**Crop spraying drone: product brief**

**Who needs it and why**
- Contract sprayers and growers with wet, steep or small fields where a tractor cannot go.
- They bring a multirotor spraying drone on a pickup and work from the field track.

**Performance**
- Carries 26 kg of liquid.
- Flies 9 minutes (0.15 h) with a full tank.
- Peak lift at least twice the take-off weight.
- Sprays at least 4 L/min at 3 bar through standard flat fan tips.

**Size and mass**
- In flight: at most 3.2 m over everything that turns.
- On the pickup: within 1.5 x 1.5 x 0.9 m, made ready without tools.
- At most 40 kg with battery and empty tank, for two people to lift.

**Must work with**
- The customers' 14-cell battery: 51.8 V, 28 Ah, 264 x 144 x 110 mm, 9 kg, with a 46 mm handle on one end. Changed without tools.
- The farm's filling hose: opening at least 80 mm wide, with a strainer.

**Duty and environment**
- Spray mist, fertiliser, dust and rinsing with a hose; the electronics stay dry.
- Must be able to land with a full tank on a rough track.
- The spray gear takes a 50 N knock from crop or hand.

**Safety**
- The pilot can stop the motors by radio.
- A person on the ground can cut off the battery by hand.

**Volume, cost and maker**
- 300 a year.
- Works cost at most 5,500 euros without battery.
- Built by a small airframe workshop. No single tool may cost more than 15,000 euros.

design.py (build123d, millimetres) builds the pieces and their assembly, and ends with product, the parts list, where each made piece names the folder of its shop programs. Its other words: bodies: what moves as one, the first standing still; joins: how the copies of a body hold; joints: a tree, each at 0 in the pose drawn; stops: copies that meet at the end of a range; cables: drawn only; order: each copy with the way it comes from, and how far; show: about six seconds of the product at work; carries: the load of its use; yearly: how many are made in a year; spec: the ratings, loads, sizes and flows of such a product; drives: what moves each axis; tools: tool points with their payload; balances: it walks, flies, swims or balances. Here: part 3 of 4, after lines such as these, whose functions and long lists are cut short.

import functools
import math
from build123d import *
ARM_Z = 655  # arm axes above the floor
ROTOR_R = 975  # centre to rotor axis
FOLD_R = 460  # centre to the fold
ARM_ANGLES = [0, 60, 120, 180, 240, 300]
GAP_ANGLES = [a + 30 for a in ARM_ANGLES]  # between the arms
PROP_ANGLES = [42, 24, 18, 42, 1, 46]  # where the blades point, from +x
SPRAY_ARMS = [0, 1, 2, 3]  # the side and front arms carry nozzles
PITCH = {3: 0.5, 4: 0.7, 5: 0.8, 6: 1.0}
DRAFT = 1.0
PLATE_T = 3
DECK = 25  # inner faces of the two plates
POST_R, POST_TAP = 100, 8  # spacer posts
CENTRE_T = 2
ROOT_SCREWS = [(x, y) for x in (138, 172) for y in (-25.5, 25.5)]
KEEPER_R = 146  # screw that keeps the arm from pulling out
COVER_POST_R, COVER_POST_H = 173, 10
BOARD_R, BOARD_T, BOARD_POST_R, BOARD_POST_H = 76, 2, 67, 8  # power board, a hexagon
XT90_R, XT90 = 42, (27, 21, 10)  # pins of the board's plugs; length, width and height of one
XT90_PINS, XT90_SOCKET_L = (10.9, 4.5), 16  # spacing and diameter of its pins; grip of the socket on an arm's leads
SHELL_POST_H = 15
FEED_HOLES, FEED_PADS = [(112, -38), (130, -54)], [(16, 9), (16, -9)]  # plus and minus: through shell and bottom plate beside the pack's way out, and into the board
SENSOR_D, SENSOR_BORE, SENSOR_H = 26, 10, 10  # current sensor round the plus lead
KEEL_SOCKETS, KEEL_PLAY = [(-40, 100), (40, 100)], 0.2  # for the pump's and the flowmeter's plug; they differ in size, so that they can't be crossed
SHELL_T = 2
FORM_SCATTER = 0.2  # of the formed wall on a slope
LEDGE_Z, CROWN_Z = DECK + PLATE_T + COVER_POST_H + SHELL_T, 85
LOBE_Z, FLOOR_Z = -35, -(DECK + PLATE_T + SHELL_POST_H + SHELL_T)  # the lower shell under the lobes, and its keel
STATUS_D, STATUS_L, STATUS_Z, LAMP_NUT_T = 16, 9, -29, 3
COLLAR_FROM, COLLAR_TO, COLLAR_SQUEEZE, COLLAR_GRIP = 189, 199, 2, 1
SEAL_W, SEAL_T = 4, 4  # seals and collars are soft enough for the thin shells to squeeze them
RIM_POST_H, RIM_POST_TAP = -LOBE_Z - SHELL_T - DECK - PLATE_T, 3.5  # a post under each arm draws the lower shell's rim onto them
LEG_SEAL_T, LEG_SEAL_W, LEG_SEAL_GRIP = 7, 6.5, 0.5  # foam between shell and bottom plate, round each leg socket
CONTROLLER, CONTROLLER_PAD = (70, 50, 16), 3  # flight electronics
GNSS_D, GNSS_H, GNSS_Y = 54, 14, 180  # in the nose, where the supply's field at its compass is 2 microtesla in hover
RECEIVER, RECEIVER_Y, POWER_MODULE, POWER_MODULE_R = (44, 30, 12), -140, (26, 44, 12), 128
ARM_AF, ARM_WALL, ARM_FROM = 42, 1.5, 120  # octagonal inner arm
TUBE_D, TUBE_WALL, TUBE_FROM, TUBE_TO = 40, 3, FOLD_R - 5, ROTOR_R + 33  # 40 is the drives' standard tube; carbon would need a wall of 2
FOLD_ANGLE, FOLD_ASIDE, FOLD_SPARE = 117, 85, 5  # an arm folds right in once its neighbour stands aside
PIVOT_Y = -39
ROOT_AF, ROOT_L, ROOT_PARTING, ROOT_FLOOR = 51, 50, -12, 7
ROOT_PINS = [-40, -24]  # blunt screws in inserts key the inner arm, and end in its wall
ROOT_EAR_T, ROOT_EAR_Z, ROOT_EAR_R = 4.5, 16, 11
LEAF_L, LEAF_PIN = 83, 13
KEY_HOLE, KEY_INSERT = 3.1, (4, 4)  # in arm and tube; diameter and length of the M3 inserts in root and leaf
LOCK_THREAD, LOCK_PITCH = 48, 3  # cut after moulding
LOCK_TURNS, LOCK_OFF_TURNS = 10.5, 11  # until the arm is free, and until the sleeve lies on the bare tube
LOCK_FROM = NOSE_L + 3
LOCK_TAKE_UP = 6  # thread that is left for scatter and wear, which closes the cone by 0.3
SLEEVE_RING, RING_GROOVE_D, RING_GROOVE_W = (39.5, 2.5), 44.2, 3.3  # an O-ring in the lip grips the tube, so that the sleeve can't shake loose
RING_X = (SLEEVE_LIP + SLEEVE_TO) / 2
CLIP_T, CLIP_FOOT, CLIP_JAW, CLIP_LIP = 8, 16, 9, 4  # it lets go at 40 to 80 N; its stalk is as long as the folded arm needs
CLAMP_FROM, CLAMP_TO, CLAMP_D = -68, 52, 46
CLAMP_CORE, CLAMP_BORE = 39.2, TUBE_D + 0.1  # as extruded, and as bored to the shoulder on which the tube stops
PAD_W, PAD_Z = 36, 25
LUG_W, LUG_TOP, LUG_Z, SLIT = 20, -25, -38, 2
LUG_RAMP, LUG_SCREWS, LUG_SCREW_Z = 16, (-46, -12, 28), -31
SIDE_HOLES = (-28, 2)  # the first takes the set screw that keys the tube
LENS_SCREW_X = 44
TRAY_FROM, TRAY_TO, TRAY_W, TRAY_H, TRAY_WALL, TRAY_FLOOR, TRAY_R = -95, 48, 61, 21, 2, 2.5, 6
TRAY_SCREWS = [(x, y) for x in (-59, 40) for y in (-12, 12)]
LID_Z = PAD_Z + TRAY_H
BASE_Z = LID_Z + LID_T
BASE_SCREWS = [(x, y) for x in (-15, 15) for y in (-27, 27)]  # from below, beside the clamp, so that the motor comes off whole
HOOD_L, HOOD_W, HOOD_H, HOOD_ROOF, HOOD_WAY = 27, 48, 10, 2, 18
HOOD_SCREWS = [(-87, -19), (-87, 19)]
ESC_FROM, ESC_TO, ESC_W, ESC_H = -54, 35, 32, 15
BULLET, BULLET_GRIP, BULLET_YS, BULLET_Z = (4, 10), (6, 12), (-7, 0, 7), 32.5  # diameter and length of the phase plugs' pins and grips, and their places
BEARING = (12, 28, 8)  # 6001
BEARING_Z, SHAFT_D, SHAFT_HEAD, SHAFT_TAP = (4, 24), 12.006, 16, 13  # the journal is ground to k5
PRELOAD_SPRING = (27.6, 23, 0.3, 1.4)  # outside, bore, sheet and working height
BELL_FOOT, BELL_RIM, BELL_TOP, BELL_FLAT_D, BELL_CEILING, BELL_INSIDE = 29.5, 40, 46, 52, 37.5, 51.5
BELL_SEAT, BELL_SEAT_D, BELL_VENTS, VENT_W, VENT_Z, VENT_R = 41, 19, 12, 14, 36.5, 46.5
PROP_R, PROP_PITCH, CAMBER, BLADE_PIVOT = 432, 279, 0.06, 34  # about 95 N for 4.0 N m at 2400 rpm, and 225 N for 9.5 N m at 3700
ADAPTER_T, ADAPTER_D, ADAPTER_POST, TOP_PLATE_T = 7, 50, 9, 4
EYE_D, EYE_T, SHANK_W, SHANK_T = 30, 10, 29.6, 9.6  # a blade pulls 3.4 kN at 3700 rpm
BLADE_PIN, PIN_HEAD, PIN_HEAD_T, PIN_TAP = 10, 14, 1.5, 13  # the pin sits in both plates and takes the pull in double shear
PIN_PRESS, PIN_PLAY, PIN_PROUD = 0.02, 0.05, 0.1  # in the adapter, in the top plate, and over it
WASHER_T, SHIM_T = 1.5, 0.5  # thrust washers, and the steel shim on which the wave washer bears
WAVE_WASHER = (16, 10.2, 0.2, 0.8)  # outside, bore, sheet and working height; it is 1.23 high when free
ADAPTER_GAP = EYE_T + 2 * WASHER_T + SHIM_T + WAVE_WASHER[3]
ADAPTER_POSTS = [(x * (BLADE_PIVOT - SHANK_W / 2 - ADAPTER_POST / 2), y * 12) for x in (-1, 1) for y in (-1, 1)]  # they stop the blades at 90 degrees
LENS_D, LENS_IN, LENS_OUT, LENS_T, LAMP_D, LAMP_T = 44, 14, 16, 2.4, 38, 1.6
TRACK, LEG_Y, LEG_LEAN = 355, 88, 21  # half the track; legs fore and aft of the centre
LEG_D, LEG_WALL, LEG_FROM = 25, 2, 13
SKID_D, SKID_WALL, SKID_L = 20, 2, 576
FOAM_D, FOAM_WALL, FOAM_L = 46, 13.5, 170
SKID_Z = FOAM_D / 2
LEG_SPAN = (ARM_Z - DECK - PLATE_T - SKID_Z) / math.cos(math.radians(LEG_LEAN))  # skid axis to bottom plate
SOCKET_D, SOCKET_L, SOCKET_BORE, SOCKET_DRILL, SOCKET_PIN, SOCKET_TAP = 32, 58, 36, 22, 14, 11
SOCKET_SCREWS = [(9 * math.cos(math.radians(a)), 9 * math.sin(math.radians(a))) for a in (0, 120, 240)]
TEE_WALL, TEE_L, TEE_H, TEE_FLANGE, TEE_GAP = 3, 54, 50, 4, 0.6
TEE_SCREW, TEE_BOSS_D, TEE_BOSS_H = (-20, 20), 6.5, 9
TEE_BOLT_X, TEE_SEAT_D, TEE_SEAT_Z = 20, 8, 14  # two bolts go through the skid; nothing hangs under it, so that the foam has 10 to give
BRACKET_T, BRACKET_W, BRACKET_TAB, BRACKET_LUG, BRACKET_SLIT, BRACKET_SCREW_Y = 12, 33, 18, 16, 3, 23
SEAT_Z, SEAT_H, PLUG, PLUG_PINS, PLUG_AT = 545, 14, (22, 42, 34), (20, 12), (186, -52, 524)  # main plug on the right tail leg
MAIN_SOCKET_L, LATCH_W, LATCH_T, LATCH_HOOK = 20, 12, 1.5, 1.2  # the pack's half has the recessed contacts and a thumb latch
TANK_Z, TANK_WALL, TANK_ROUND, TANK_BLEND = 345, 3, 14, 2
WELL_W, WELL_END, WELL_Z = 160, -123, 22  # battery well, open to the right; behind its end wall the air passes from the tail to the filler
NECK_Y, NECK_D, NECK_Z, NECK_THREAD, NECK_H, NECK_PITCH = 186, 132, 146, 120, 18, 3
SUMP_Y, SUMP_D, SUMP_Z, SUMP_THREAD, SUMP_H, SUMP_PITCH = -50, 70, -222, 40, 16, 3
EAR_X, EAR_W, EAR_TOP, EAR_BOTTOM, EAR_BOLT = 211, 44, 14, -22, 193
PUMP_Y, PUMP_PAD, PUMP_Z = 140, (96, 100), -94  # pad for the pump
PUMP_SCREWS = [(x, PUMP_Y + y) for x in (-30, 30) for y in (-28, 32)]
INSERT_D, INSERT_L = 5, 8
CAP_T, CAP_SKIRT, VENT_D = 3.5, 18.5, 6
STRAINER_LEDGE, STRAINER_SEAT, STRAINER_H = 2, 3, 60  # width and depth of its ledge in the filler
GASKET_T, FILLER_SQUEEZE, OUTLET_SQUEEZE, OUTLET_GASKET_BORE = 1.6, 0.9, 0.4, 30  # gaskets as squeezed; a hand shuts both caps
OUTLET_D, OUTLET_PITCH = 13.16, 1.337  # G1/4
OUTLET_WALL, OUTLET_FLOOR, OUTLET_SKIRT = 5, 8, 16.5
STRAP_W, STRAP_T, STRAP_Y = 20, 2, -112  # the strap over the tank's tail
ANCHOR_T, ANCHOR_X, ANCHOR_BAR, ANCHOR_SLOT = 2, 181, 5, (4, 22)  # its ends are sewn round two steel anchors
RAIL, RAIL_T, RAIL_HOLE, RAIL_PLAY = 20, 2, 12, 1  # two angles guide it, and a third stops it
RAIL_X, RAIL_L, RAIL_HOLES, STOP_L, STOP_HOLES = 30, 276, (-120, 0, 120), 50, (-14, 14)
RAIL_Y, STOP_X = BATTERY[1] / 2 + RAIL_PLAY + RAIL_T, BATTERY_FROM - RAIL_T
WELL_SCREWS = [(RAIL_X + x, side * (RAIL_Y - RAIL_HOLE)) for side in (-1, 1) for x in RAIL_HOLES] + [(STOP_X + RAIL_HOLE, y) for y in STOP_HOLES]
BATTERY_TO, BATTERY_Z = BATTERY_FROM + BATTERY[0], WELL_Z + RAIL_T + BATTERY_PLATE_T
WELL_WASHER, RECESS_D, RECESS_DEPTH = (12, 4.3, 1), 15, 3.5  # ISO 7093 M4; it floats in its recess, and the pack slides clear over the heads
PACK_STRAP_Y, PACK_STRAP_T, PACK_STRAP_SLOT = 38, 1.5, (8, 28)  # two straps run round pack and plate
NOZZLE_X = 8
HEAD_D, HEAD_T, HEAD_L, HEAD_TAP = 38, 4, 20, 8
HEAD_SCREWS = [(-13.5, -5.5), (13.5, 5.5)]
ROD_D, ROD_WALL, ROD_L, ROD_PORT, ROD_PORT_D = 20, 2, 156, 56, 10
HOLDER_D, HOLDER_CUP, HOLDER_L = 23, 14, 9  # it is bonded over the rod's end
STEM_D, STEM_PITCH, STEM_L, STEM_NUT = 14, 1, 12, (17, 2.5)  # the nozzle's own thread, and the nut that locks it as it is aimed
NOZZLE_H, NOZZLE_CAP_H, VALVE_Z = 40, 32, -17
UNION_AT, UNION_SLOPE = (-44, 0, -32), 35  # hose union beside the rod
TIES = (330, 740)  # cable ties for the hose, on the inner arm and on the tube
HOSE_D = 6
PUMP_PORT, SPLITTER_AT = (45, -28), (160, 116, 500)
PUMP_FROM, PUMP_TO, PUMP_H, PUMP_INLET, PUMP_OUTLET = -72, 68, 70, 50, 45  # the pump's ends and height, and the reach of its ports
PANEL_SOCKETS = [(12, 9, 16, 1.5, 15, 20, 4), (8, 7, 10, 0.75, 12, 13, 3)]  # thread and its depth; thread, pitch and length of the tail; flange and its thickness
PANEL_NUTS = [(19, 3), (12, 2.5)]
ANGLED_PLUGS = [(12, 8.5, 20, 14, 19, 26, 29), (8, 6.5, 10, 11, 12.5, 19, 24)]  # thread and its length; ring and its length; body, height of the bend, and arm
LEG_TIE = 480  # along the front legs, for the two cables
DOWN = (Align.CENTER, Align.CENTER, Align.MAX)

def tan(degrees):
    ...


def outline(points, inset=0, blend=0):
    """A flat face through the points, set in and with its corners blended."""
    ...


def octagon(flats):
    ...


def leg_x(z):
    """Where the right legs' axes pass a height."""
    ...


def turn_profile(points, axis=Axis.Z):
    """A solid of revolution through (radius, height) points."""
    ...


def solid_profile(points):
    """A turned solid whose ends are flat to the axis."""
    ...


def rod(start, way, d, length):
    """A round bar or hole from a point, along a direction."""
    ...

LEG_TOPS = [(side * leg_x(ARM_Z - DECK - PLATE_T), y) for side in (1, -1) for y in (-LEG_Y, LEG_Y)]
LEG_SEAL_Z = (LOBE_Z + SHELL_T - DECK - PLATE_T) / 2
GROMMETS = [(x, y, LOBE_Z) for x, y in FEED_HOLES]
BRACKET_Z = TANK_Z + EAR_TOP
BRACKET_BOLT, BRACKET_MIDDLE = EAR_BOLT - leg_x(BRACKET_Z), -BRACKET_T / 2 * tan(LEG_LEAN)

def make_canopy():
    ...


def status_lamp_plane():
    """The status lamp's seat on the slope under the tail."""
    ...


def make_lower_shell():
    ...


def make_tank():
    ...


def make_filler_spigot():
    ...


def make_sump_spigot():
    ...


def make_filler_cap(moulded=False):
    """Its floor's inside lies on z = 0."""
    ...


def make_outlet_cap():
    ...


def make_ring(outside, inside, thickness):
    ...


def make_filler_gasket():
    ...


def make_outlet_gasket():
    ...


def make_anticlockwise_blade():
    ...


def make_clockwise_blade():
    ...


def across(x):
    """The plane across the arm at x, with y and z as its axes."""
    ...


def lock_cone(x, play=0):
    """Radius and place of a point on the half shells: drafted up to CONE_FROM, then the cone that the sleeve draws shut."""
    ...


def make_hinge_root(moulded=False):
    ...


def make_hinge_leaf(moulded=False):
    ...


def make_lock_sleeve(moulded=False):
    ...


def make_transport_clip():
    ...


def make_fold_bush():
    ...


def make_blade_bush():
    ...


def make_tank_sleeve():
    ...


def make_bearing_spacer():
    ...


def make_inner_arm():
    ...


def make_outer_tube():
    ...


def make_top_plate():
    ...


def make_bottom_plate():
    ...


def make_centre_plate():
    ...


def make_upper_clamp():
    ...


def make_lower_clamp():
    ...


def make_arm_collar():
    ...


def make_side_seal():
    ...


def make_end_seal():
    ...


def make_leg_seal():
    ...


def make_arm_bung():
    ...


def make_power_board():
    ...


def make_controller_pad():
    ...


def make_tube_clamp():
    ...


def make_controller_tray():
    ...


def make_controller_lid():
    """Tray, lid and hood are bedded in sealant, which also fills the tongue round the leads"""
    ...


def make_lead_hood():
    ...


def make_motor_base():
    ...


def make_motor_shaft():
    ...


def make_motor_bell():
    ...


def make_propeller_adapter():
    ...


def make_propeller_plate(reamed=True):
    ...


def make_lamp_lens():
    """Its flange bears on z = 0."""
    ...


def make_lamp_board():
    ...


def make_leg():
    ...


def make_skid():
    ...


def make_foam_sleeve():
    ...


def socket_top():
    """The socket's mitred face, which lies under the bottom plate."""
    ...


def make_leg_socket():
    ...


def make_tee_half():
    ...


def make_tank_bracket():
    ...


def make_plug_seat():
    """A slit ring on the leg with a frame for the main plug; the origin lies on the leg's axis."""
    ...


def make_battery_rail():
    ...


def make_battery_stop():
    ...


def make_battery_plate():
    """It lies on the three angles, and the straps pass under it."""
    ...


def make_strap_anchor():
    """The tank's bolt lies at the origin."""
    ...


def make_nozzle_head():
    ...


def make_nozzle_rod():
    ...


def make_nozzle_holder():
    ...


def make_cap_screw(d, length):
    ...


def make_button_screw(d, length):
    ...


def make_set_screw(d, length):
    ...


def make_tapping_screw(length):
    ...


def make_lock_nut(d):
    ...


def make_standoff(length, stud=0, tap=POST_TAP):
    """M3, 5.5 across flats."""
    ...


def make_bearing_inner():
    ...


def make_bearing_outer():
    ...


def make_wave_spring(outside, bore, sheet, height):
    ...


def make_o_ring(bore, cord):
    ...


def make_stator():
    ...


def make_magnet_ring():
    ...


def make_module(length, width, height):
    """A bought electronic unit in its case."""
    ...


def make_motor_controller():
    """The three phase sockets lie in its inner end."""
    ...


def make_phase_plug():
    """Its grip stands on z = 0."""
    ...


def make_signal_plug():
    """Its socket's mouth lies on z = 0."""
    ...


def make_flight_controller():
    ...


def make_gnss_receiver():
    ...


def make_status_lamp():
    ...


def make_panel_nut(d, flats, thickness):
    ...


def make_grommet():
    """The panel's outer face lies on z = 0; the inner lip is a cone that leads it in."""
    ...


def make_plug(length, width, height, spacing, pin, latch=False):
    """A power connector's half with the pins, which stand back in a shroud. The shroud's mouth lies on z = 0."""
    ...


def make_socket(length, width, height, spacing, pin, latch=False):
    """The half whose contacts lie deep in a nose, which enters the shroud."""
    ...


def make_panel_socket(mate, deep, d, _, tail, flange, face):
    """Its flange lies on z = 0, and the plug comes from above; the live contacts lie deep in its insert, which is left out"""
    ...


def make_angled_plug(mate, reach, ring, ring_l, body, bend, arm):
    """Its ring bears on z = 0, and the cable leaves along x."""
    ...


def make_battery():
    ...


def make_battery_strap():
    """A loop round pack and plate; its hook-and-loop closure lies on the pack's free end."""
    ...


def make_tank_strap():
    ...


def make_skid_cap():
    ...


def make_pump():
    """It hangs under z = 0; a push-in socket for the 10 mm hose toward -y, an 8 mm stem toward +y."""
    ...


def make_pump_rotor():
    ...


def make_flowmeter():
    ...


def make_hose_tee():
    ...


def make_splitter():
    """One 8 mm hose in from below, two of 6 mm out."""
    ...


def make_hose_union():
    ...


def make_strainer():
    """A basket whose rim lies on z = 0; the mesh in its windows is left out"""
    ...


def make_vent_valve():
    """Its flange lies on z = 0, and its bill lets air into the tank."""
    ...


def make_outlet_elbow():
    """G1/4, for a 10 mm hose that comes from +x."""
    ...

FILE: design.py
def make_nozzle_body():
    """It hangs under z = 0, with a threaded stem and a push-in hose socket above; the round cap holds its diaphragm check valve."""
    with BuildPart() as body:
        add(solid_profile([(STEM_D / 2, STEM_L), (STEM_D / 2, 0), (11.5, 0), (11.5, -2), (10, -3), (10, -NOZZLE_H), (8, -NOZZLE_H), (8, -NOZZLE_H - 14)]))
        add([rod((0, 0, VALVE_Z), (0, -1, 0), 26, 14), rod((0, -13, VALVE_Z), (0, -1, 0), 34, 14)])
        add(rod((0, 0, STEM_L), (0, 0, 1), 10, 2.5))  # release collar
        add(solid_profile([(2, -NOZZLE_H - 14), (2, 0), (3.1, 0), (3.1, STEM_L + 1.7), (3.9, STEM_L + 2.5)]), mode=Mode.SUBTRACT)
    return body.part


def make_nozzle_cap():
    with BuildPart() as cap:
        add(turn_profile([(8, 0), (13, 0), (19, -8), (20.5, -16), (20.5, 6 - NOZZLE_CAP_H), (8, 4 - NOZZLE_CAP_H), (6, -NOZZLE_CAP_H), (0.6, -NOZZLE_CAP_H), (2, -15), (8, -15)]))
    return cap.part


def make_hose_tie(size, eight_sided=False):
    """A cable tie round an arm or leg, and the hose or cable under it."""
    drop = size / 2 + HOSE_D / 2 + 0.5
    with BuildPart() as tie:
        with BuildSketch(Plane.YZ):
            for grow, mode in ((1.2, Mode.ADD), (0, Mode.SUBTRACT)):
                add(outline(octagon(size), -grow) if eight_sided else Circle(size / 2 + grow, mode=Mode.PRIVATE), mode=mode)
                with Locations((0, 2 - drop)):
                    SlotOverall(HOSE_D + 5 + 2 * grow, HOSE_D + 1 + 2 * grow, 90, mode=mode)
        extrude(amount=2.4, both=True)
    return tie.part


def make_insert(d, length):
    with BuildPart() as insert:
        Cylinder(d / 2, length, align=DOWN)
        Hole((d - 1) / 2)
    return insert.part


# ---------------------------------------------------------------- places

def facing(point, way):
    """A place whose z points that way: a screw's head looks along it."""
    return Plane(origin=point, z_dir=way).location


def flipped(x=0, y=0, z=0):
    return Pos(x, y, z) * Rot(180, 0, 0)


HUB = Pos(0, 0, ARM_Z)
ARMS = [HUB * Rot(0, 0, a) for a in ARM_ANGLES]
GAPS = [HUB * Rot(0, 0, a) for a in GAP_ANGLES]
FOLDS = [arm * Pos(FOLD_R, 0, 0) for arm in ARMS]
ROOT_KEYS = [facing((x, side * (ROOT_AF / 2 - (ROOT_PARTING - x - 3) * tan(DRAFT * 0.55)), 0), (0, side, 0)) for side in (-1, 1) for x in ROOT_PINS]
LEAF_KEY = facing((LEAF_PIN, -lock_cone(LEAF_PIN - 3)[0], 0), (0, -1, 0))
DRIVES = [arm * Pos(ROTOR_R, 0, 0) for arm in ARMS]
MOTORS = [drive * Pos(0, 0, BASE_Z) for drive in DRIVES]
ROTORS = [motor * Rot(0, 0, prop - arm) for motor, prop, arm in zip(MOTORS, PROP_ANGLES, ARM_ANGLES)]
ADAPTERS = [rotor * Pos(0, 0, BELL_TOP) for rotor in ROTORS]
PIVOTS = [[adapter * Rot(0, 0, a) * Pos(BLADE_PIVOT, 0, ADAPTER_T + WASHER_T + EYE_T / 2) for a in (0, 180)] for adapter in ADAPTERS]
SPRAYS = [DRIVES[k] * Pos(NOZZLE_X, 0, LUG_Z) for k in SPRAY_ARMS]
SIDES = [Rot(0, 0, a) for a in (0, 180)]
SKIDS = [side * Pos(TRACK, 0, SKID_Z) * Rot(0, -LEG_LEAN, 0) * Rot(-90, 0, 0) for side in SIDES]
LEGS = [side * Pos(TRACK, y, SKID_Z) * Rot(0, -LEG_LEAN, 0) for side in SIDES for y in (-LEG_Y, LEG_Y)]
TEES = [leg * Rot(90, 0, 0) * Rot(0, 90, 0) for leg in LEGS]
BRACKETS = [side * Pos(leg_x(BRACKET_Z), y, BRACKET_Z) for side in SIDES for y in (-LEG_Y, LEG_Y)]
TANK = Pos(0, 0, TANK_Z)
FILLER = TANK * Pos(0, NECK_Y, NECK_Z + NECK_H)
OUTLET = TANK * Pos(0, SUMP_Y, SUMP_Z - SUMP_H - GASKET_T)
PUMP = TANK * Pos(0, PUMP_Y, PUMP_Z)
METER = PUMP * Pos(PUMP_PORT[0], PUMP_OUTLET - 12, PUMP_PORT[1]) * Rot(-90, 0, 0)
SEAT = Pos(leg_x(SEAT_Z), -LEG_Y, SEAT_Z)
TOP = DECK + PLATE_T  # upper face of the top plate
BOARD_Z = BOARD_POST_H - DECK
PIVOT_FOOT = -EYE_T / 2 - WASHER_T  # from the middle of a blade's eye
PIVOT_TOP = PIVOT_FOOT + ADAPTER_GAP + TOP_PLATE_T + PIN_PROUD
XT90_Z = BOARD_Z + BOARD_T + XT90[2] / 2
ARM_PLUGS = [arm * across(XT90_R - 2 + XT90[0]).location * flipped(0, XT90_Z) for arm in ARMS]
MAIN_PLUG = Pos(PLUG_AT) * Rot(0, 0, -90)
SENSOR = HUB * Pos(*FEED_HOLES[0], -DECK)
KEEL_PORTS = [HUB * flipped(x, y, FLOOR_Z) * Rot(0, 0, 180 * (x < 0)) for x, y in KEEL_SOCKETS]
TANK_PLUGS = [port * Pos(0, 0, socket[-1]) for port, socket in zip(KEEL_PORTS, PANEL_SOCKETS)]
LEG_TIES = [LEGS[k] * Plane((0, 0, LEG_TIE), x_dir=(0, 0, -1), z_dir=(0, side, 0)).location for k, side in ((2, 1), (1, -1))]
WELL = TANK * Pos(0, 0, WELL_Z)
ANCHORS = [Pos(EAR_BOLT, -LEG_Y, BRACKET_Z + BRACKET_T), Pos(-EAR_BOLT, -LEG_Y, BRACKET_Z + BRACKET_T + ANCHOR_T) * Rot(0, 180, 0)]
HOLDERS = [spray * Pos(0, 0, -HEAD_T - ROD_L) for spray in SPRAYS]
NOZZLES = [holder * Pos(0, 0, -STEM_L) * Rot(0, 0, a) for holder, a in zip(HOLDERS, (0, -90, 0, 180))]
FLIGHT = HUB * Pos(0, 0, TOP + CENTRE_T + CONTROLLER_PAD)
SOCKET_ROWS = [(0, ("current", "arm 1", "power")), (90, ("arm 2", "flow", "satellite", "arm 3")), (180, ("pump", "arm 4", "spare")), (270, ("arm 5", "radio", "status", "arm 6"))]
SOCKETS = {name: Rot(0, 0, side) * across(CONTROLLER[side // 90 % 2] / 2).location * Pos(15 * (k - (len(row) - 1) / 2), 9) for side, row in SOCKET_ROWS for k, name in enumerate(row)}
SIGNALS = [name for name in SOCKETS if name != "spare"]
UNION = Pos(UNION_AT) * Rot(0, UNION_SLOPE + 90, 0)
SPLITTERS = [Pos(side * SPLITTER_AT[0], *SPLITTER_AT[1:]) for side in (1, -1)]

if __name__ == "__main__":
    m3_button, m3_button_long, m4_button, m4_button_long = make_button_screw(3, 8), make_button_screw(3, 10), make_button_screw(4, 10), make_button_screw(4, 12)
    m3_button_short, long_tapping, m4_set = make_button_screw(3, 6), make_tapping_screw(13), make_set_screw(4, 6)

    def each(places, piece):
        return [place * piece for place in places]

    assembly = Compound(children=[
        # hub
        HUB * Pos(0, 0, -TOP) * make_bottom_plate(),  # Bottom plate-1
        HUB * Pos(0, 0, DECK) * make_top_plate(),  # Top plate-1
        HUB * Pos(0, 0, TOP) * make_centre_plate(),  # Centre plate-1
        *each([arm * flipped() for arm in ARMS], make_lower_clamp()),  # Lower clamp
        *each(ARMS, make_upper_clamp()),  # Upper clamp
        *each([arm * flipped(x, y, -TOP) for arm in ARMS for x, y in ROOT_SCREWS], m4_button_long),  # Bottom screw
        *each([arm * Pos(x, y, TOP) for arm in ARMS for x, y in ROOT_SCREWS], make_cap_screw(4, 40)),  # Root clamp screw
        *each([arm * Pos(KEEPER_R, 0, TOP) for arm in ARMS], m4_button),  # Keeper screw

        *each([gap * Pos(POST_R, 0, -DECK) for gap in GAPS], make_standoff(2 * DECK)),  # Spacer post
        *each([gap * flipped(POST_R, 0, -TOP) for gap in GAPS], m3_button_long),  # Post screw
        *each([gap * Pos(POST_R, 0, TOP + CENTRE_T) for gap in GAPS], m3_button_long),  # Centre plate screw
        *each([gap * Pos(BOARD_POST_R, 0, -DECK) for gap in GAPS], make_standoff(BOARD_POST_H)),  # Board post
        *each([gap * flipped(BOARD_POST_R, 0, -TOP) for gap in GAPS], make_standoff(SHELL_POST_H, 6)),  # Shell post
        HUB * Pos(0, 0, BOARD_Z) * make_power_board(),  # Power board-1
        *each([gap * Pos(BOARD_POST_R, 0, BOARD_Z + BOARD_T) for gap in GAPS], m3_button_short),  # Board screw
        *each(ARM_PLUGS, make_plug(*XT90, *XT90_PINS)),  # Arm plug
        *each(ARM_PLUGS, make_socket(XT90_SOCKET_L, *XT90[1:], *XT90_PINS)),  # Arm socket
        SENSOR * make_ring(SENSOR_D, SENSOR_BORE, SENSOR_H),  # Current sensor-1
        HUB * Pos(0, 0, TOP + CENTRE_T) * make_controller_pad(),  # Controller pad-1
        FLIGHT * make_flight_controller(),  # Flight controller-1
        *each([FLIGHT * SOCKETS[name] for name in SIGNALS], make_signal_plug()),  # Signal plug
        HUB * Pos(0, GNSS_Y, TOP) * make_gnss_receiver(),  # Satellite receiver-1
        HUB * Pos(0, RECEIVER_Y, TOP) * make_module(*RECEIVER),  # Radio receiver-1
        GAPS[0] * Pos(POWER_MODULE_R, 0, TOP) * make_module(*POWER_MODULE),  # Power module-1
        # covers
        HUB * make_canopy(),  # Canopy-1
        HUB * make_lower_shell(),  # Lower shell-1
        *each([arm * Pos(COVER_POST_R, 0, TOP) for arm in ARMS], make_standoff(COVER_POST_H, 6)),  # Canopy post
        *each([arm * Pos(COVER_POST_R, 0, LEDGE_Z) for arm in ARMS], m3_button),  # Canopy screw
        *each([gap * flipped(BOARD_POST_R, 0, FLOOR_Z) for gap in GAPS], m3_button),  # Shell screw
        *each([arm * flipped(COVER_POST_R, 0, -TOP) for arm in ARMS], make_standoff(RIM_POST_H, 6, RIM_POST_TAP)),  # Rim post
        *each([arm * flipped(COVER_POST_R, 0, LOBE_Z) for arm in ARMS], make_button_screw(3, 5)),  # Rim screw
        *each([ARMS[k] * Pos(0, 0, -SEAL_T / 2) for k in (0, 2, 3, 5)], make_side_seal()),  # Side seal
        *each([ARMS[k] * Pos(0, 0, -SEAL_T / 2) for k in (0, 3)], make_end_seal()),  # End seal
        *each([arm * across(COLLAR_FROM).location for arm in ARMS], make_arm_collar()),  # Arm collar
        *each([HUB * flipped(*hole) for hole in GROMMETS], make_grommet()),  # Grommet
        *each([HUB * Pos(math.copysign(leg_x(ARM_Z + LEG_SEAL_Z), x), y, LEG_SEAL_Z - LEG_SEAL_T / 2) for x, y in LEG_TOPS], make_leg_seal()),  # Leg seal
        HUB * status_lamp_plane().offset(FORM_SCATTER).location * make_status_lamp(),  # Status lamp-1
        HUB * status_lamp_plane().location * flipped(0, 0, -SHELL_T) * make_panel_nut(STATUS_D, 19, LAMP_NUT_T),  # Lamp nut-1
        # arms
        *each(ARMS, make_inner_arm()),  # Inner arm
        *each([arm * across(ARM_FROM).location for arm in ARMS], make_arm_bung()),  # Arm bung
        *each(FOLDS, make_hinge_root()),  # Hinge root
        *each(FOLDS, make_transport_clip()),  # Transport clip
        *each([fold * key for fold in FOLDS for key in ROOT_KEYS], make_insert(*KEY_INSERT)),  # Root insert
        *each([fold * key for fold in FOLDS for key in ROOT_KEYS[:2]], m3_button_short),  # Root screw
        *each([fold * facing((x, ROOT_AF / 2 + CLIP_T, 0), (0, 1, 0)) for fold in FOLDS for x in ROOT_PINS], make_button_screw(3, 14)),  # Clip screw
        *each([fold * Pos(0, PIVOT_Y, -ROOT_EAR_Z) for fold in FOLDS], make_fold_bush()),  # Fold bush
        *each([fold * Pos(0, PIVOT_Y, ROOT_EAR_Z + ROOT_EAR_T) for fold in FOLDS], make_cap_screw(6, 50)),  # Fold bolt
        *each([fold * flipped(0, PIVOT_Y, -ROOT_EAR_Z - ROOT_EAR_T) for fold in FOLDS], make_lock_nut(6)),  # Fold nut
        *each(FOLDS, make_hinge_leaf()),  # Hinge leaf
        *each([fold * LEAF_KEY for fold in FOLDS], make_insert(*KEY_INSERT)),  # Leaf insert
        *each([fold * LEAF_KEY for fold in FOLDS], m3_button),  # Leaf screw
        *each(FOLDS, make_lock_sleeve()),  # Lock sleeve
        *each([fold * across(RING_X).location for fold in FOLDS], make_o_ring(*SLEEVE_RING)),  # Sleeve ring
        *each(ARMS, make_outer_tube()),  # Outer tube
        # drives
        *each(DRIVES, make_tube_clamp()),  # Tube clamp
        *each([drive * facing((x, LUG_W / 2, LUG_SCREW_Z), (0, 1, 0)) for drive in DRIVES for x in LUG_SCREWS], make_cap_screw(4, 20)),  # Tube clamp screw
        *each([drive * facing((SIDE_HOLES[0], s * CLAMP_D / 2, 0), (0, s, 0)) for drive in DRIVES for s in (1, -1)], m4_set),  # Key screw
        *each([drive * across(CLAMP_TO).location for drive in DRIVES], make_lamp_lens()),  # Lamp lens
        *each([drive * across(CLAMP_TO - LENS_IN - LAMP_T).location for drive in DRIVES], make_lamp_board()),  # Lamp board
        *each([drive * facing((LENS_SCREW_X, s * (CLAMP_CORE / 2 + 3.67), 0), (0, s, 0)) for drive in DRIVES for s in (1, -1)], make_set_screw(3, 4)),  # Lens screw
        *each([drive * Pos(0, 0, PAD_Z) for drive in DRIVES], make_controller_tray()),  # Controller tray
        *each([drive * Pos(x, y, PAD_Z + TRAY_FLOOR) for drive in DRIVES for x, y in TRAY_SCREWS], m4_button),  # Tray screw
        *each(DRIVES, make_motor_controller()),  # Motor controller
        *each([drive * facing((ESC_FROM, y, BULLET_Z), (-1, 0, 0)) for drive in DRIVES for y in BULLET_YS], make_phase_plug()),  # Phase plug
        *each([drive * Pos(0, 0, LID_Z) for drive in DRIVES], make_controller_lid()),  # Controller lid
        *each(MOTORS, make_lead_hood()),  # Lead hood
        *each([motor * Pos(x, y, HOOD_H) for motor in MOTORS for x, y in HOOD_SCREWS], make_button_screw(3, 20)),  # Hood screw
        *each(MOTORS, make_motor_base()),  # Motor base
        *each([drive * flipped(x, y, PAD_Z) for drive in DRIVES for x, y in BASE_SCREWS], make_cap_screw(4, 30)),  # Motor screw
        *each([motor * Pos(0, 0, z) for motor in MOTORS for z in BEARING_Z], make_bearing_outer()),  # Bearing outer ring
        *each([motor * Pos(0, 0, BEARING_Z[1] - PRELOAD_SPRING[3]) for motor in MOTORS], make_wave_spring(*PRELOAD_SPRING)),  # Preload spring
        *each(MOTORS, make_stator()),  # Stator
        # rotors
        *each([rotor * Pos(0, 0, z) for rotor in ROTORS for z in BEARING_Z], make_bearing_inner()),  # Bearing inner ring
        *each([rotor * Pos(0, 0, BEARING_Z[0] + BEARING[2]) for rotor in ROTORS], make_bearing_spacer()),  # Bearing spacer
        *each(ROTORS, make_motor_shaft()),  # Motor shaft
        *each(ROTORS, make_motor_bell()),  # Motor bell
        *each(ROTORS, make_magnet_ring()),  # Magnet ring
        *each([rotor * Pos(0, 0, BELL_SEAT) for rotor in ROTORS], make_ring(18, 6.4, 1.6)),  # Shaft washer
        *each([rotor * Pos(0, 0, BELL_SEAT + 1.6) for rotor in ROTORS], make_button_screw(6, 12)),  # Shaft screw
        *each(ADAPTERS, make_propeller_adapter()),  # Propeller adapter
        *each([adapter * Pos(0, 0, ADAPTER_T + ADAPTER_GAP) for adapter in ADAPTERS], make_propeller_plate()),  # Propeller plate
        *each([adapter * Pos(x, y, ADAPTER_T + ADAPTER_GAP + TOP_PLATE_T) for adapter in ADAPTERS for x, y in ADAPTER_POSTS], make_cap_screw(4, 35)),  # Propeller screw
        *each([pivot * Pos(0, 0, PIVOT_FOOT - ADAPTER_T) for pair in PIVOTS for pivot in pair], make_blade_bush()),  # Blade bush
        *each([pivot * Pos(0, 0, z) for pair in PIVOTS for pivot in pair for z in (PIVOT_FOOT, EYE_T / 2)], make_ring(28, BLADE_PIN + 0.2, WASHER_T)),  # Blade washer
        *each([pivot * Pos(0, 0, EYE_T / 2 + WASHER_T) for pair in PIVOTS for pivot in pair], make_ring(WAVE_WASHER[0], BLADE_PIN + 0.1, SHIM_T)),  # Blade shim
        *each([pivot * Pos(0, 0, EYE_T / 2 + WASHER_T + SHIM_T) for pair in PIVOTS for pivot in pair], make_wave_spring(*WAVE_WASHER)),  # Wave washer
        *each([pivot * Pos(0, 0, PIVOT_TOP) for pair in PIVOTS for pivot in pair], make_ring(12, 6.4, 1.6)),  # Bolt washer
        *each([pivot * Pos(0, 0, PIVOT_TOP + 1.6) for pair in PIVOTS for pivot in pair], make_button_screw(6, 12)),  # Blade bolt
        *each([pivot for pair in PIVOTS[0::2] for pivot in pair], make_clockwise_blade()),  # Clockwise blade
        *each([pivot for pair in PIVOTS[1::2] for pivot in pair], make_anticlockwise_blade()),  # Anticlockwise blade
        # landing gear
        *each([leg * Pos(0, 0, LEG_SPAN) for leg in LEGS], make_leg_socket()),  # Leg socket
        *each([leg * Pos(0, 0, LEG_SPAN) * socket_top().location * Pos(x, y, PLATE_T) for leg in LEGS for x, y in SOCKET_SCREWS], m4_button_long),  # Socket screw
        *each(LEGS, make_leg()),  # Leg
        *each([leg * facing((0, s * SOCKET_D / 2, LEG_SPAN - SOCKET_L + SOCKET_PIN), (0, s, 0)) for leg in LEGS for s in (1, -1)], m3_button),  # Leg screw
        *each(SKIDS, make_skid()),  # Skid
        *each([tee * Rot(0, a, 0) for tee in TEES for a in (0, 180)], make_tee_half()),  # Tee half
        *each([tee * Rot(0, a, 0) * Pos(*TEE_SCREW, TEE_GAP / 2 + TEE_FLANGE) for tee in TEES for a in (0, 180)], long_tapping),  # Tee screw
        *each([tee * Pos(x, 0, TEE_SEAT_Z) for tee in TEES for x in (-TEE_BOLT_X, TEE_BOLT_X)], make_button_screw(3, 35)),  # Tee bolt
        *each([tee * flipped(x, 0, -TEE_SEAT_Z) for tee in TEES for x in (-TEE_BOLT_X, TEE_BOLT_X)], make_lock_nut(3)),  # Tee nut
        *each([skid * Rot(a, 0, 0) * Pos(0, 0, SKID_L / 2 - FOAM_L) for skid in SKIDS for a in (0, 180)], make_foam_sleeve()),  # Foam sleeve
        *each([skid * Rot(a, 0, 0) * Pos(0, 0, SKID_L / 2) for skid in SKIDS for a in (0, 180)], make_skid_cap()),  # Skid cap
        *each(BRACKETS, make_tank_bracket()),  # Tank bracket
        *each([bracket * facing((BRACKET_MIDDLE + BRACKET_LUG / 2, BRACKET_SCREW_Y, BRACKET_T / 2), (1, 0, 0)) for bracket in BRACKETS], make_cap_screw(4, 16)),  # Bracket screw
        *each([bracket * facing((BRACKET_MIDDLE, -BRACKET_W / 2, BRACKET_T / 2), (0, -1, 0)) for bracket in BRACKETS], m4_set),  # Bracket key screw
        SEAT * make_plug_seat(),  # Plug seat-1
        SEAT * facing((-23, -6.5, 0), (0, -1, 0)) * long_tapping,  # Seat screw-1
        MAIN_PLUG * make_plug(*PLUG[::-1], *PLUG_PINS, latch=True),  # Main plug-1
        MAIN_PLUG * make_socket(MAIN_SOCKET_L, *PLUG[1::-1], *PLUG_PINS, latch=True),  # Main socket-1
        # tank and battery
        TANK * make_tank(),  # Tank-1
        *each([TANK * side * Pos(EAR_BOLT, y, EAR_BOTTOM) for side in SIDES for y in (-LEG_Y, LEG_Y)], make_tank_sleeve()),  # Tank sleeve
        *each([TANK * side * flipped(EAR_BOLT, y, EAR_BOTTOM) for side in SIDES for y in (-LEG_Y, LEG_Y)], make_ring(15, 5.3, 1.2)),  # Tank washer
        *each([TANK * side * flipped(EAR_BOLT, y, EAR_BOTTOM - 1.2) for side in SIDES for y in (-LEG_Y, LEG_Y)], make_cap_screw(5, 60)),  # Tank bolt
        *each(ANCHORS, make_strap_anchor()),  # Strap anchor
        TANK * Pos(0, STRAP_Y, 0) * make_tank_strap(),  # Tank strap-1
        *each([Pos(s * EAR_BOLT, s * y, BRACKET_Z + BRACKET_T + ANCHOR_T * (s * y < 0)) for s in (1, -1) for y in (-LEG_Y, LEG_Y)], make_lock_nut(5)),  # Tank nut
        TANK * Pos(0, NECK_Y, NECK_Z) * make_filler_spigot(),  # Filler spigot-1
        TANK * flipped(0, SUMP_Y, SUMP_Z) * make_sump_spigot(),  # Sump spigot-1
        FILLER * Pos(0, 0, -FILLER_SQUEEZE / 2) * make_filler_gasket(),  # Filler gasket-1
        FILLER * Pos(0, 0, GASKET_T) * make_filler_cap(),  # Filler cap-1
        FILLER * Pos(0, 0, GASKET_T + CAP_T) * make_vent_valve(),  # Vent valve-1
        FILLER * Pos(0, 0, -STRAINER_SEAT) * make_strainer(),  # Strainer-1
        OUTLET * Pos(0, 0, -OUTLET_SQUEEZE / 2) * make_outlet_gasket(),  # Outlet gasket-1
        OUTLET * make_outlet_cap(),  # Outlet cap-1
        *each([WELL * Pos(place) for place in WELL_SCREWS], make_insert(INSERT_D, INSERT_L)),  # Well insert
        *each([WELL * Pos(RAIL_X, 0, 0) * side * Pos(0, -RAIL_Y, 0) for side in SIDES], make_battery_rail()),  # Battery rail
        WELL * Pos(STOP_X, 0, 0) * Rot(0, 0, -90) * make_battery_stop(),  # Battery stop-1
        WELL * Pos(0, 0, RAIL_T) * make_battery_plate(),  # Battery plate-1
        *each([TANK * Pos(x, y, BATTERY_Z - RECESS_DEPTH) for x, y in WELL_SCREWS], make_ring(*WELL_WASHER)),  # Well washer
        *each([TANK * Pos(x, y, BATTERY_Z - RECESS_DEPTH + WELL_WASHER[2]) for x, y in WELL_SCREWS], m4_button_long),  # Well screw
        TANK * Pos(0, 0, BATTERY_Z) * make_battery(),  # Battery-1
        *each([TANK * Pos(0, y, 0) for y in (-PACK_STRAP_Y, PACK_STRAP_Y)], make_battery_strap()),  # Battery strap
        # spray circuit
        OUTLET * flipped(0, 0, -OUTLET_FLOOR) * Rot(0, 0, -90) * make_outlet_elbow(),  # Outlet elbow-1
        *each([TANK * flipped(x, y, PUMP_Z) for x, y in PUMP_SCREWS], make_insert(INSERT_D, INSERT_L)),  # Pump insert
        PUMP * make_pump(),  # Pump-1
        PUMP * make_pump_rotor(),  # Pump rotor-1
        *each([TANK * flipped(x, y, PUMP_Z - 3) for x, y in PUMP_SCREWS], m4_button),  # Pump screw
        METER * make_flowmeter(),  # Flowmeter-1
        METER * Pos(0, 0, 48) * make_hose_tee(),  # Hose tee-1
        KEEL_PORTS[0] * make_panel_socket(*PANEL_SOCKETS[0]),  # Tank socket-1
        KEEL_PORTS[0] * flipped(0, 0, -SHELL_T) * make_panel_nut(PANEL_SOCKETS[0][2], *PANEL_NUTS[0]),  # Tank socket nut-1
        TANK_PLUGS[0] * make_angled_plug(*ANGLED_PLUGS[0]),  # Tank plug-1
        KEEL_PORTS[1] * make_panel_socket(*PANEL_SOCKETS[1]),  # Meter socket-1
        KEEL_PORTS[1] * flipped(0, 0, -SHELL_T) * make_panel_nut(PANEL_SOCKETS[1][2], *PANEL_NUTS[1]),  # Meter socket nut-1
        TANK_PLUGS[1] * make_angled_plug(*ANGLED_PLUGS[1]),  # Meter plug-1
        *each(LEG_TIES, make_hose_tie(LEG_D)),  # Leg tie
        *each(SPLITTERS, make_splitter()),  # Hose splitter
        *each([ARMS[k] * Pos(TIES[0], 0, 0) for k in SPRAY_ARMS], make_hose_tie(ARM_AF, True)),  # Inner hose tie
        *each([ARMS[k] * Pos(TIES[1], 0, 0) for k in SPRAY_ARMS], make_hose_tie(TUBE_D)),  # Outer hose tie
        *each([spray * UNION for spray in SPRAYS], make_hose_union()),  # Hose union
        *each(SPRAYS, make_nozzle_head()),  # Nozzle head
        *each([spray * flipped(x, y, -HEAD_T) for spray in SPRAYS for x, y in HEAD_SCREWS], m4_button),  # Nozzle screw
        *each(SPRAYS, make_nozzle_rod()),  # Nozzle rod
        *each(HOLDERS, make_nozzle_holder()),  # Nozzle holder
        *each([holder * flipped(0, 0, -HOLDER_L) for holder in HOLDERS], make_panel_nut(STEM_D, *STEM_NUT)),  # Nozzle nut
        *each(NOZZLES, make_nozzle_body()),  # Nozzle body
        *each([nozzle * Pos(0, 0, -NOZZLE_H) for nozzle in NOZZLES], make_nozzle_cap()),  # Nozzle cap
    ])


# ---------------------------------------------------------------- product

def at(place, x=0, y=0, z=0):
    """A point of that place, in the product."""
    return [round(v, 3) for v in (place * Pos(x, y, z)).position]


def way(place, x, y, z):
    """A direction of that place, in the product."""
    return [round(b - a, 5) for a, b in zip(place.position, (place * Pos(*Vector(x, y, z).normalized())).position)]


def nth(name, k, count=1):
    """The copies of a piece on the k-th arm, leg or nozzle."""
    return [f"{name}-{k * count + i + 1}" for i in range(count)]


def one(name, k):
    return f"{name}-{k + 1}"


def every(name, count):
    return nth(name, 0, count)


def made(name, material, finish, **more):
    return {name: {"folder": name.lower().replace(" ", "_"), "material": material, "finish": finish, **more}}


def standard(name, size, finish="stainless steel"):
    return {name: {"bought": size, "finish": finish}}


def bought(name, what, material, finish, grams, **more):
    return {name: {"bought": what, "material": material, "finish": finish, "grams": grams, **more}}


def thread(male, d, start, end, pitch=None):
    return {"male": male, "d": d, "pitch": pitch or PITCH[d], "from": list(start), "to": list(end)}


def standoff(name, length, stud=0, tap=POST_TAP, metal="aluminium"):
    ends = [thread(False, 3, (0, 0, length), (0, 0, length - tap))] + [thread(bool(stud), 3, (0, 0, 0), (0, 0, -stud or tap))] * (length > tap)
    grams = round({"aluminium": 0.07, "brass": 0.24}[metal] * length, 1)
    return bought(name, f"hexagon standoff M3 x {length}" + (f" + {stud}, male-female" if stud else ", female-female"), metal, metal, grams, threads=ends)


def connector(name, k, socket, plug, grams):
    """A panel socket with its nut, and its plug."""
    (mate, deep, d, pitch, tail, _, face), reach = PANEL_SOCKETS[k], ANGLED_PLUGS[k][1]
    return {**bought(f"{name} socket", socket, "brass", "nickel", grams[0], threads=[thread(True, d, (0, 0, -tail), (0, 0, 0), pitch), thread(False, mate, (0, 0, face - deep), (0, 0, face), 1)]),
            **bought(f"{name} socket nut", socket, "brass", "nickel", grams[1], threads=[thread(False, d, (0, 0, 0), (0, 0, PANEL_NUTS[k][1]), pitch)]),
            **bought(f"{name} plug", plug, "nylon", BLACK, grams[2], threads=[thread(True, mate, (0, 0, -reach), (0, 0, 0), 1)])}


def blade_copy(k, j):
    return f"{'Anticlockwise' if k % 2 else 'Clockwise'} blade-{k // 2 * 2 + j + 1}"


ALU, LAMINATE, NYLON = "aluminium 6061-T6", "phenolic laminate", "PA6-GF30"
BLACK, CARBON, NATURAL, SILVER, ANODISED, BLUE = "#1c1c1e plastic", "#222225 plastic", "#ececf0 plastic", "aluminium", "#1e1e20 anodised", "#1668c4 paint"
MOTOR_KIT = "frameless outrunner motor 102 x 20, 36 slots, 40 poles, 100 KV, 14S, 5 N m, 10 N m peak"
PUMP_UNIT = "diaphragm pump with brushless motor and controller, 44 to 61 V, 60 W, 8 L/min, 5 bar, IP67, slotted foot, push-in inlet 10 mm"
XT90_PAIR, MAIN_PAIR = "XT90 connector pair, 45 A, 90 A peak", "anti-spark battery connector pair with latch, shrouded 12 mm pins, 250 A, 550 A for 10 s"
PUMP_SOCKET, PUMP_PLUG = "A-coded M12 panel socket with M16 tail and nut, 4 poles, 4 A 250 V, IP67", "A-coded M12 elbow plug for 4 to 6.5 mm cable, 4 poles, 4 A 250 V, IP67"
METER_SOCKET, METER_PLUG = "M8 panel socket with M10 tail and nut, 3 poles, 3 A 60 V, IP67", "M8 elbow plug for 3.5 to 5 mm cable, 3 poles, 3 A 60 V, IP67"
NOZZLE_UNIT = "acetal spray nozzle with bulkhead stem M14 x 1, push-in inlet 6 mm, diaphragm check valve 0.7 bar, screen, screw cap and flat fan tip 110-03"
lock_threads = lambda male: [thread(male, LOCK_THREAD, (LOCK_FROM + 0.5 + (0 if male else LOCK_TAKE_UP), 0, 0), (LEAF_L, 0, 0), LOCK_PITCH)]

PIECES = {
    **made("Bottom plate", LAMINATE, CARBON), **made("Top plate", LAMINATE, CARBON), **made("Centre plate", LAMINATE, CARBON),
    **made("Lower clamp", ALU, ANODISED), **made("Upper clamp", ALU, ANODISED),
    **made("Power board", "FR4", "black plastic"), **made("Controller pad", "foam", "dark grey foam"),
    **made("Canopy", "ABS", BLUE), **made("Lower shell", "ABS", BLUE),
    **made("Side seal", "foam", "black foam"), **made("End seal", "foam", "black foam"), **made("Arm collar", "foam", "black foam"),  # soft closed-cell EPDM, ASTM D1056 2A1
    **made("Leg seal", "foam", "black foam"), **made("Arm bung", "foam", "black foam"),  # closed-cell EPDM
    **made("Inner arm", ALU, ANODISED), **made("Hinge root", NYLON, BLACK), **made("Transport clip", "TPU", BLACK),  # the clip is of a hard grade, 64 Shore D
    **made("Fold bush", "stainless steel 303", "stainless steel"), **made("Hinge leaf", NYLON, BLACK, threads=lock_threads(True)),
    **made("Lock sleeve", NYLON, BLACK, threads=lock_threads(False)), **made("Outer tube", LAMINATE, CARBON),
    **made("Tube clamp", ALU, SILVER), **made("Lamp lens", "PC", "clear"), **made("Lamp board", "FR4", "white plastic"),
    **made("Controller tray", ALU, SILVER), **made("Controller lid", "aluminium 5052-H32", SILVER), **made("Lead hood", ALU, SILVER),
    **made("Motor base", ALU, SILVER), **made("Bearing spacer", "stainless steel 303", "stainless steel"), **made("Motor shaft", "stainless steel 420", "stainless steel"),
    **made("Motor bell", ALU, SILVER), **made("Propeller adapter", ALU, SILVER), **made("Propeller plate", ALU, SILVER),
    **made("Blade bush", "stainless steel 303", "stainless steel"),
    **made("Clockwise blade", NYLON, "#303032 plastic"), **made("Anticlockwise blade", NYLON, "#303032 plastic"),
    **made("Leg socket", ALU, ANODISED), **made("Leg", ALU, ANODISED), **made("Skid", LAMINATE, CARBON),
    **made("Tee half", NYLON, BLACK), **made("Foam sleeve", "foam", "black foam"), **made("Tank bracket", ALU, ANODISED),
    **made("Plug seat", "PA12", BLACK), **made("Tank sleeve", "stainless steel 303", "stainless steel"),
    **made("Tank", "HDPE", NATURAL), **made("Filler spigot", "HDPE", NATURAL, threads=[thread(True, NECK_THREAD, (0, 0, NECK_H), (0, 0, 0), NECK_PITCH)]),
    **made("Sump spigot", "HDPE", NATURAL, threads=[thread(True, SUMP_THREAD, (0, 0, SUMP_H), (0, 0, 0), SUMP_PITCH)]),
    **made("Filler cap", "PP", BLACK, threads=[thread(False, NECK_THREAD, (0, 0, -NECK_H), (0, 0, -GASKET_T), NECK_PITCH)]),
    **made("Outlet cap", "acetal (POM)", BLACK, threads=[thread(False, SUMP_THREAD, (0, 0, SUMP_H), (0, 0, GASKET_T), SUMP_PITCH)]),
    **made("Filler gasket", "foam", "black foam"), **made("Outlet gasket", "silicone", "black rubber"),  # the foam is closed-cell polyethylene

    **made("Battery plate", LAMINATE, CARBON), **made("Battery rail", ALU, SILVER), **made("Battery stop", ALU, SILVER), **made("Strap anchor", "stainless steel 304", "stainless steel"),
    **made("Nozzle head", ALU, ANODISED), **made("Nozzle rod", LAMINATE, CARBON),
    **made("Nozzle holder", ALU, ANODISED, threads=[thread(False, STEM_D, (0, 0, -HOLDER_L), (0, 0, 0), STEM_PITCH)]),
    # fasteners: stainless, the black ones too; machine screws without a lock nut go in with medium thread locker,
    # but those that touch the covers or the lens have a nylon patch, since the locker cracks ABS and PC
    **standard("Bottom screw", "ISO7380 M4x12"), **standard("Root clamp screw", "ISO4762 M4x40"), **standard("Keeper screw", "ISO7380 M4x10"),
    **standard("Post screw", "ISO7380 M3x10"), **standard("Centre plate screw", "ISO7380 M3x10"), **standard("Board screw", "ISO7380 M3x6"),
    **standard("Canopy screw", "ISO7380 M3x8", "blackened steel"), **standard("Shell screw", "ISO7380 M3x8"), **standard("Rim screw", "ISO7380 M3x5"),
    **standard("Root screw", "ISO7380 M3x6"), **standard("Clip screw", "ISO7380 M3x14"), **standard("Leaf screw", "ISO7380 M3x8"), **standard("Sleeve ring", "ORING 39.5x2.5", "black rubber"),
    **standard("Root insert", "INSERT M3x4", "brass"), **standard("Leaf insert", "INSERT M3x4", "brass"),
    **standard("Fold bolt", "ISO4762 M6x50", "blackened steel"), **standard("Fold nut", "ISO7040 M6", "blackened steel"),
    **standard("Tube clamp screw", "ISO4762 M4x20"), **standard("Key screw", "ISO4026 M4x6", "blackened steel"), **standard("Lens screw", "ISO4026 M3x4", "blackened steel"),
    **standard("Tray screw", "ISO7380 M4x10"), **standard("Hood screw", "ISO7380 M3x20"), **standard("Motor screw", "ISO4762 M4x30"),
    **standard("Shaft screw", "ISO7380 M6x12"), **standard("Propeller screw", "ISO4762 M4x35"), **standard("Blade bolt", "ISO7380 M6x12"),
    **standard("Bolt washer", "ISO7089 M6"), **standard("Socket screw", "ISO7380 M4x12"), **standard("Leg screw", "ISO7380 M3x8"),
    **standard("Tee screw", "TAPPING 2.9x13"), **standard("Tee bolt", "ISO7380 M3x35", "blackened steel"), **standard("Tee nut", "ISO10511 M3", "blackened steel"),
    **standard("Bracket screw", "ISO4762 M4x16"), **standard("Bracket key screw", "ISO4026 M4x6"), **standard("Seat screw", "TAPPING 2.9x13"),
    **standard("Tank bolt", "ISO4762 M5x60"), **standard("Tank nut", "ISO7040 M5"), **standard("Well insert", "INSERT M4x8", "brass"), **standard("Well screw", "ISO7380 M4x12"),
    **standard("Pump insert", "INSERT M4x8", "brass"), **standard("Pump screw", "ISO7380 M4x10"), **standard("Nozzle screw", "ISO7380 M4x10"),
    **standard("Bearing outer ring", "BEARING 6001"), **standard("Bearing inner ring", "BEARING 6001"),
    **standoff("Spacer post", 2 * DECK), **standoff("Board post", BOARD_POST_H), **standoff("Shell post", SHELL_POST_H, 6), **standoff("Canopy post", COVER_POST_H, 6),
    **standoff("Rim post", RIM_POST_H, 6, RIM_POST_TAP, "brass"),
    **bought("Tank washer", "large washer ISO 7093 M5 x 15", "stainless steel", "stainless steel", 1.5),
    **bought("Well washer", "large washer ISO 7093 M4 x 12", "stainless steel", "stainless steel", 0.8),
    **bought("Shaft washer", "large washer ISO 7093 M6 x 18", "stainless steel", "stainless steel", 2.8),
    **bought("Blade washer", "PTFE thrust washer 10.2 x 28 x 1.5", "PTFE", "dark grey plastic", 1.7),
    **bought("Blade shim", "shim ring 10 x 16 x 0.5, stainless steel, DIN 988", "stainless steel", "stainless steel", 0.48),
    **bought("Wave washer", "wave spring washer 10 x 16 x 0.2, for 10 mm shaft, 30 N", "spring steel", "bright steel", 0.19, flexible=True),
    **bought("Nozzle nut", "thin panel nut M14x1, hexagon 17, 2.5 thick, brass", "brass", "nickel", 2.3, threads=[thread(False, STEM_D, (0, 0, 0), (0, 0, STEM_NUT[1]), STEM_PITCH)]),
    **bought("Preload spring", "wave spring washer for bearing 6001, 27.6 x 23 x 0.3, 40 N", "spring steel", "bright steel", 0.43, flexible=True),
    # units
    **bought("Stator", MOTOR_KIT, "copper", "copper", 545), **bought("Magnet ring", MOTOR_KIT, "steel", "black paint", 257),
    **bought("Phase plug", "gold-plated bullet plug 4 mm with insulating sleeve, 60 A, 120 A peak", "brass", "black plastic", 1.6),
    **bought("Motor controller", "potted field-oriented speed controller, 14S 60 V, 80 A, 120 A peak, with 4 mm phase sockets and 12 V lamp output", "plastic", "black plastic", 110),
    **bought("Arm socket", XT90_PAIR, "nylon", "yellow plastic", 8), **bought("Arm plug", XT90_PAIR, "nylon", "yellow plastic", 7),
    **bought("Main socket", MAIN_PAIR, "nylon", "#e09a3c plastic", 25), **bought("Main plug", MAIN_PAIR, "nylon", "#e09a3c plastic", 25),
    **bought("Flight controller", "flight controller with gyros, accelerometers and barometer, 5 V 5 W", "aluminium", "dark grey paint", 90),
    **bought("Signal plug", "keyed locking signal plug, 1.25 mm pitch", "nylon", "white plastic", 0.3),
    **bought("Current sensor", "Hall current sensor ring, 10 mm bore, 600 A, 5 V", "plastic", "black plastic", 16),
    **connector("Tank", 0, PUMP_SOCKET, PUMP_PLUG, (20.8, 2.8, 22.8)), **connector("Meter", 1, METER_SOCKET, METER_PLUG, (6.2, 1, 5.9)),
    **bought("Satellite receiver", "GNSS receiver with compass, 5 V 0.5 W", "plastic", "white plastic", 45),
    **bought("Radio receiver", "radio control receiver 2.4 GHz, 5 V 1 W", "plastic", "black plastic", 20),
    **bought("Power module", "power module with fuse and voltage sensing, 14S to 5 V 3 A", "aluminium", "dark grey paint", 40),
    **bought("Status lamp", "LED status lamp 16 mm, 5 V 0.5 W", "plastic", "#10182c plastic", 5, threads=[thread(True, STATUS_D, (0, 0, -STATUS_L), (0, 0, 0), 1)]),
    **bought("Lamp nut", "panel nut M16 x 1", "brass", "brass", 2.5, threads=[thread(False, STATUS_D, (0, 0, 0), (0, 0, LAMP_NUT_T), 1)]),
    **bought("Grommet", "push-in rubber grommet for a 12 mm hole, 12 x 8, 2 mm panel", "rubber", "black rubber", 0.95, flexible=True),
    **bought("Battery", "lithium polymer battery, 14 cells, 51.8 V 28 Ah 25 C, in a hard slide-in case with a handle, with protection board and thermistor", "plastic", "#d2d2d8 plastic", 9000),
    **bought("Battery strap", "rubber-faced cinch strap 20 x 850 with hook-and-loop closure", "fabric", "#d8d8dc fabric", 22),
    **bought("Tank strap", "webbing strap 20 mm with hook-and-loop closure and two sewn loops", "fabric", "black fabric", 20),
    **bought("Skid cap", "domed end plug for 20 mm tube", "TPE", "black rubber", 12),
    **bought("Pump", PUMP_UNIT, "plastic", BLACK, 607), **bought("Pump rotor", PUMP_UNIT, "steel", "stainless steel", 78),
    **bought("Strainer", "basket strainer for a 106 mm filler, 40 mesh", "PP", BLACK, 22), **bought("Vent valve", "duckbill vent valve for a 6 mm hole", "rubber FKM", "black rubber", 0.5),
    **bought("Flowmeter", "turbine flowmeter with push-in ports 8 mm, 0.5 to 8 L/min, 5 V", "plastic", BLACK, 45),
    **bought("Hose tee", "push-in stem tee 8 mm", "plastic", BLACK, 10), **bought("Hose splitter", "push-in Y reducer 8 to 2 x 6 mm", "plastic", BLACK, 10),
    **bought("Hose union", "push-in union 6 mm", "plastic", BLACK, 5),
    **bought("Outlet elbow", "push-in elbow G1/4, 10 mm tube, swivelling, 10 bar", "plastic", BLACK, 24, threads=[thread(True, OUTLET_D, (0, 0, 0), (0, 0, -7), OUTLET_PITCH)]),
    **bought("Inner hose tie", "cable tie 4.8 x 200", "nylon", BLACK, 1.2, flexible=True), **bought("Outer hose tie", "cable tie 4.8 x 180", "nylon", BLACK, 1.1, flexible=True),
    **bought("Leg tie", "releasable cable tie 4.8 x 140", "nylon", BLACK, 0.9, flexible=True),
    **bought("Nozzle body", NOZZLE_UNIT, "acetal", BLACK, 36, threads=[thread(True, 16, (0, 0, -NOZZLE_H - 14), (0, 0, -NOZZLE_H), 1.5), thread(True, STEM_D, (0, 0, STEM_L), (0, 0, 0), STEM_PITCH)]),
    **bought("Nozzle cap", NOZZLE_UNIT, "acetal", "#12915a plastic", 14, threads=[thread(False, 16, (0, 0, 0), (0, 0, -15), 1.5)]),
}

BODIES = {"frame": ["Bottom plate-1"], "filler cap": ["Filler cap-1", "Filler gasket-1", "Vent valve-1"], "pump rotor": ["Pump rotor-1"]}
JOINTS, STOPS, DRIVEN = [], [], []
JOINS = [
    ["Controller pad-1", "Centre plate-1", "glue"], ["Flight controller-1", "Controller pad-1", "glue"],  # adhesive tape
    *[[unit, "Top plate-1", "glue"] for unit in ("Satellite receiver-1", "Radio receiver-1", "Power module-1")],  # adhesive tape
    ["Current sensor-1", "Bottom plate-1", "glue"], *[[plug, "Flight controller-1", "press"] for plug in every("Signal plug", len(SIGNALS))],
    *[[seal, "Lower shell-1", "glue"] for seal in every("Side seal", 4) + every("End seal", 2) + every("Leg seal", 4)],
    ["Plug seat-1", "Leg-1", "clamp"], ["Main plug-1", "Plug seat-1", "glue"], ["Main socket-1", "Main plug-1", "press"],  # plugs hold by their sprung pins
    ["Filler spigot-1", "Tank-1", "weld"], ["Sump spigot-1", "Tank-1", "weld"],  # spin-welded
    ["Filler gasket-1", "Filler cap-1", "press"], ["Vent valve-1", "Filler cap-1", "press"], ["Strainer-1", "Filler spigot-1", "rests"],
    *[[strap, held, "tie"] for strap in every("Battery strap", 2) for held in ("Battery-1", "Battery plate-1")],
    *[["Tank strap-1", anchor, "tie"] for anchor in every("Strap anchor", 2)], ["Leg tie-1", "Leg-3", "tie"], ["Leg tie-2", "Leg-2", "tie"],
    *[[insert, "Tank-1", "press"] for insert in every("Pump insert", 4) + every("Well insert", len(WELL_SCREWS))],  # knurled and melted in
    ["Flowmeter-1", "Pump-1", "press"], ["Hose tee-1", "Flowmeter-1", "press"],  # push-in collets with O-rings
]
for k in range(4):
    JOINS += [[one("Tank bracket", k), one("Leg", k), "clamp"],
              *[[half, tube, "clamp"] for half in nth("Tee half", k, 2) for tube in (one("Leg", k), one("Skid", k // 2))],
              [one("Foam sleeve", k), one("Skid", k // 2), "press"], [one("Skid cap", k), one("Skid", k // 2), "press"],
              [one("Nozzle rod", k), one("Nozzle head", k), "glue"], [one("Nozzle holder", k), one("Nozzle rod", k), "glue"],
              [one("Inner hose tie", k), one("Inner arm", SPRAY_ARMS[k]), "tie"], [one("Outer hose tie", k), one("Outer tube", SPRAY_ARMS[k]), "tie"]]

LOCK_OPEN = 360 * LOCK_TURNS
SPIN = [-1, 1] * 3  # clockwise and anticlockwise in turn
PARK = {f"rotor {k + 1}": SPIN[k] * ((ARM_ANGLES[k] + 90 - PROP_ANGLES[k] + 180) % 360 - 180) for k in range(6)}  # pivots across the arm
BLADES_IN = {f"blade {k + 1}{end}": angle for k in range(6) for end, angle in (("a", 90), ("b", -90))}
UNLOCK = {f"lock {k + 1}": LOCK_OPEN for k in range(6)}
FOLDED = {f"fold {k + 1}": FOLD_ANGLE for k in range(6)}
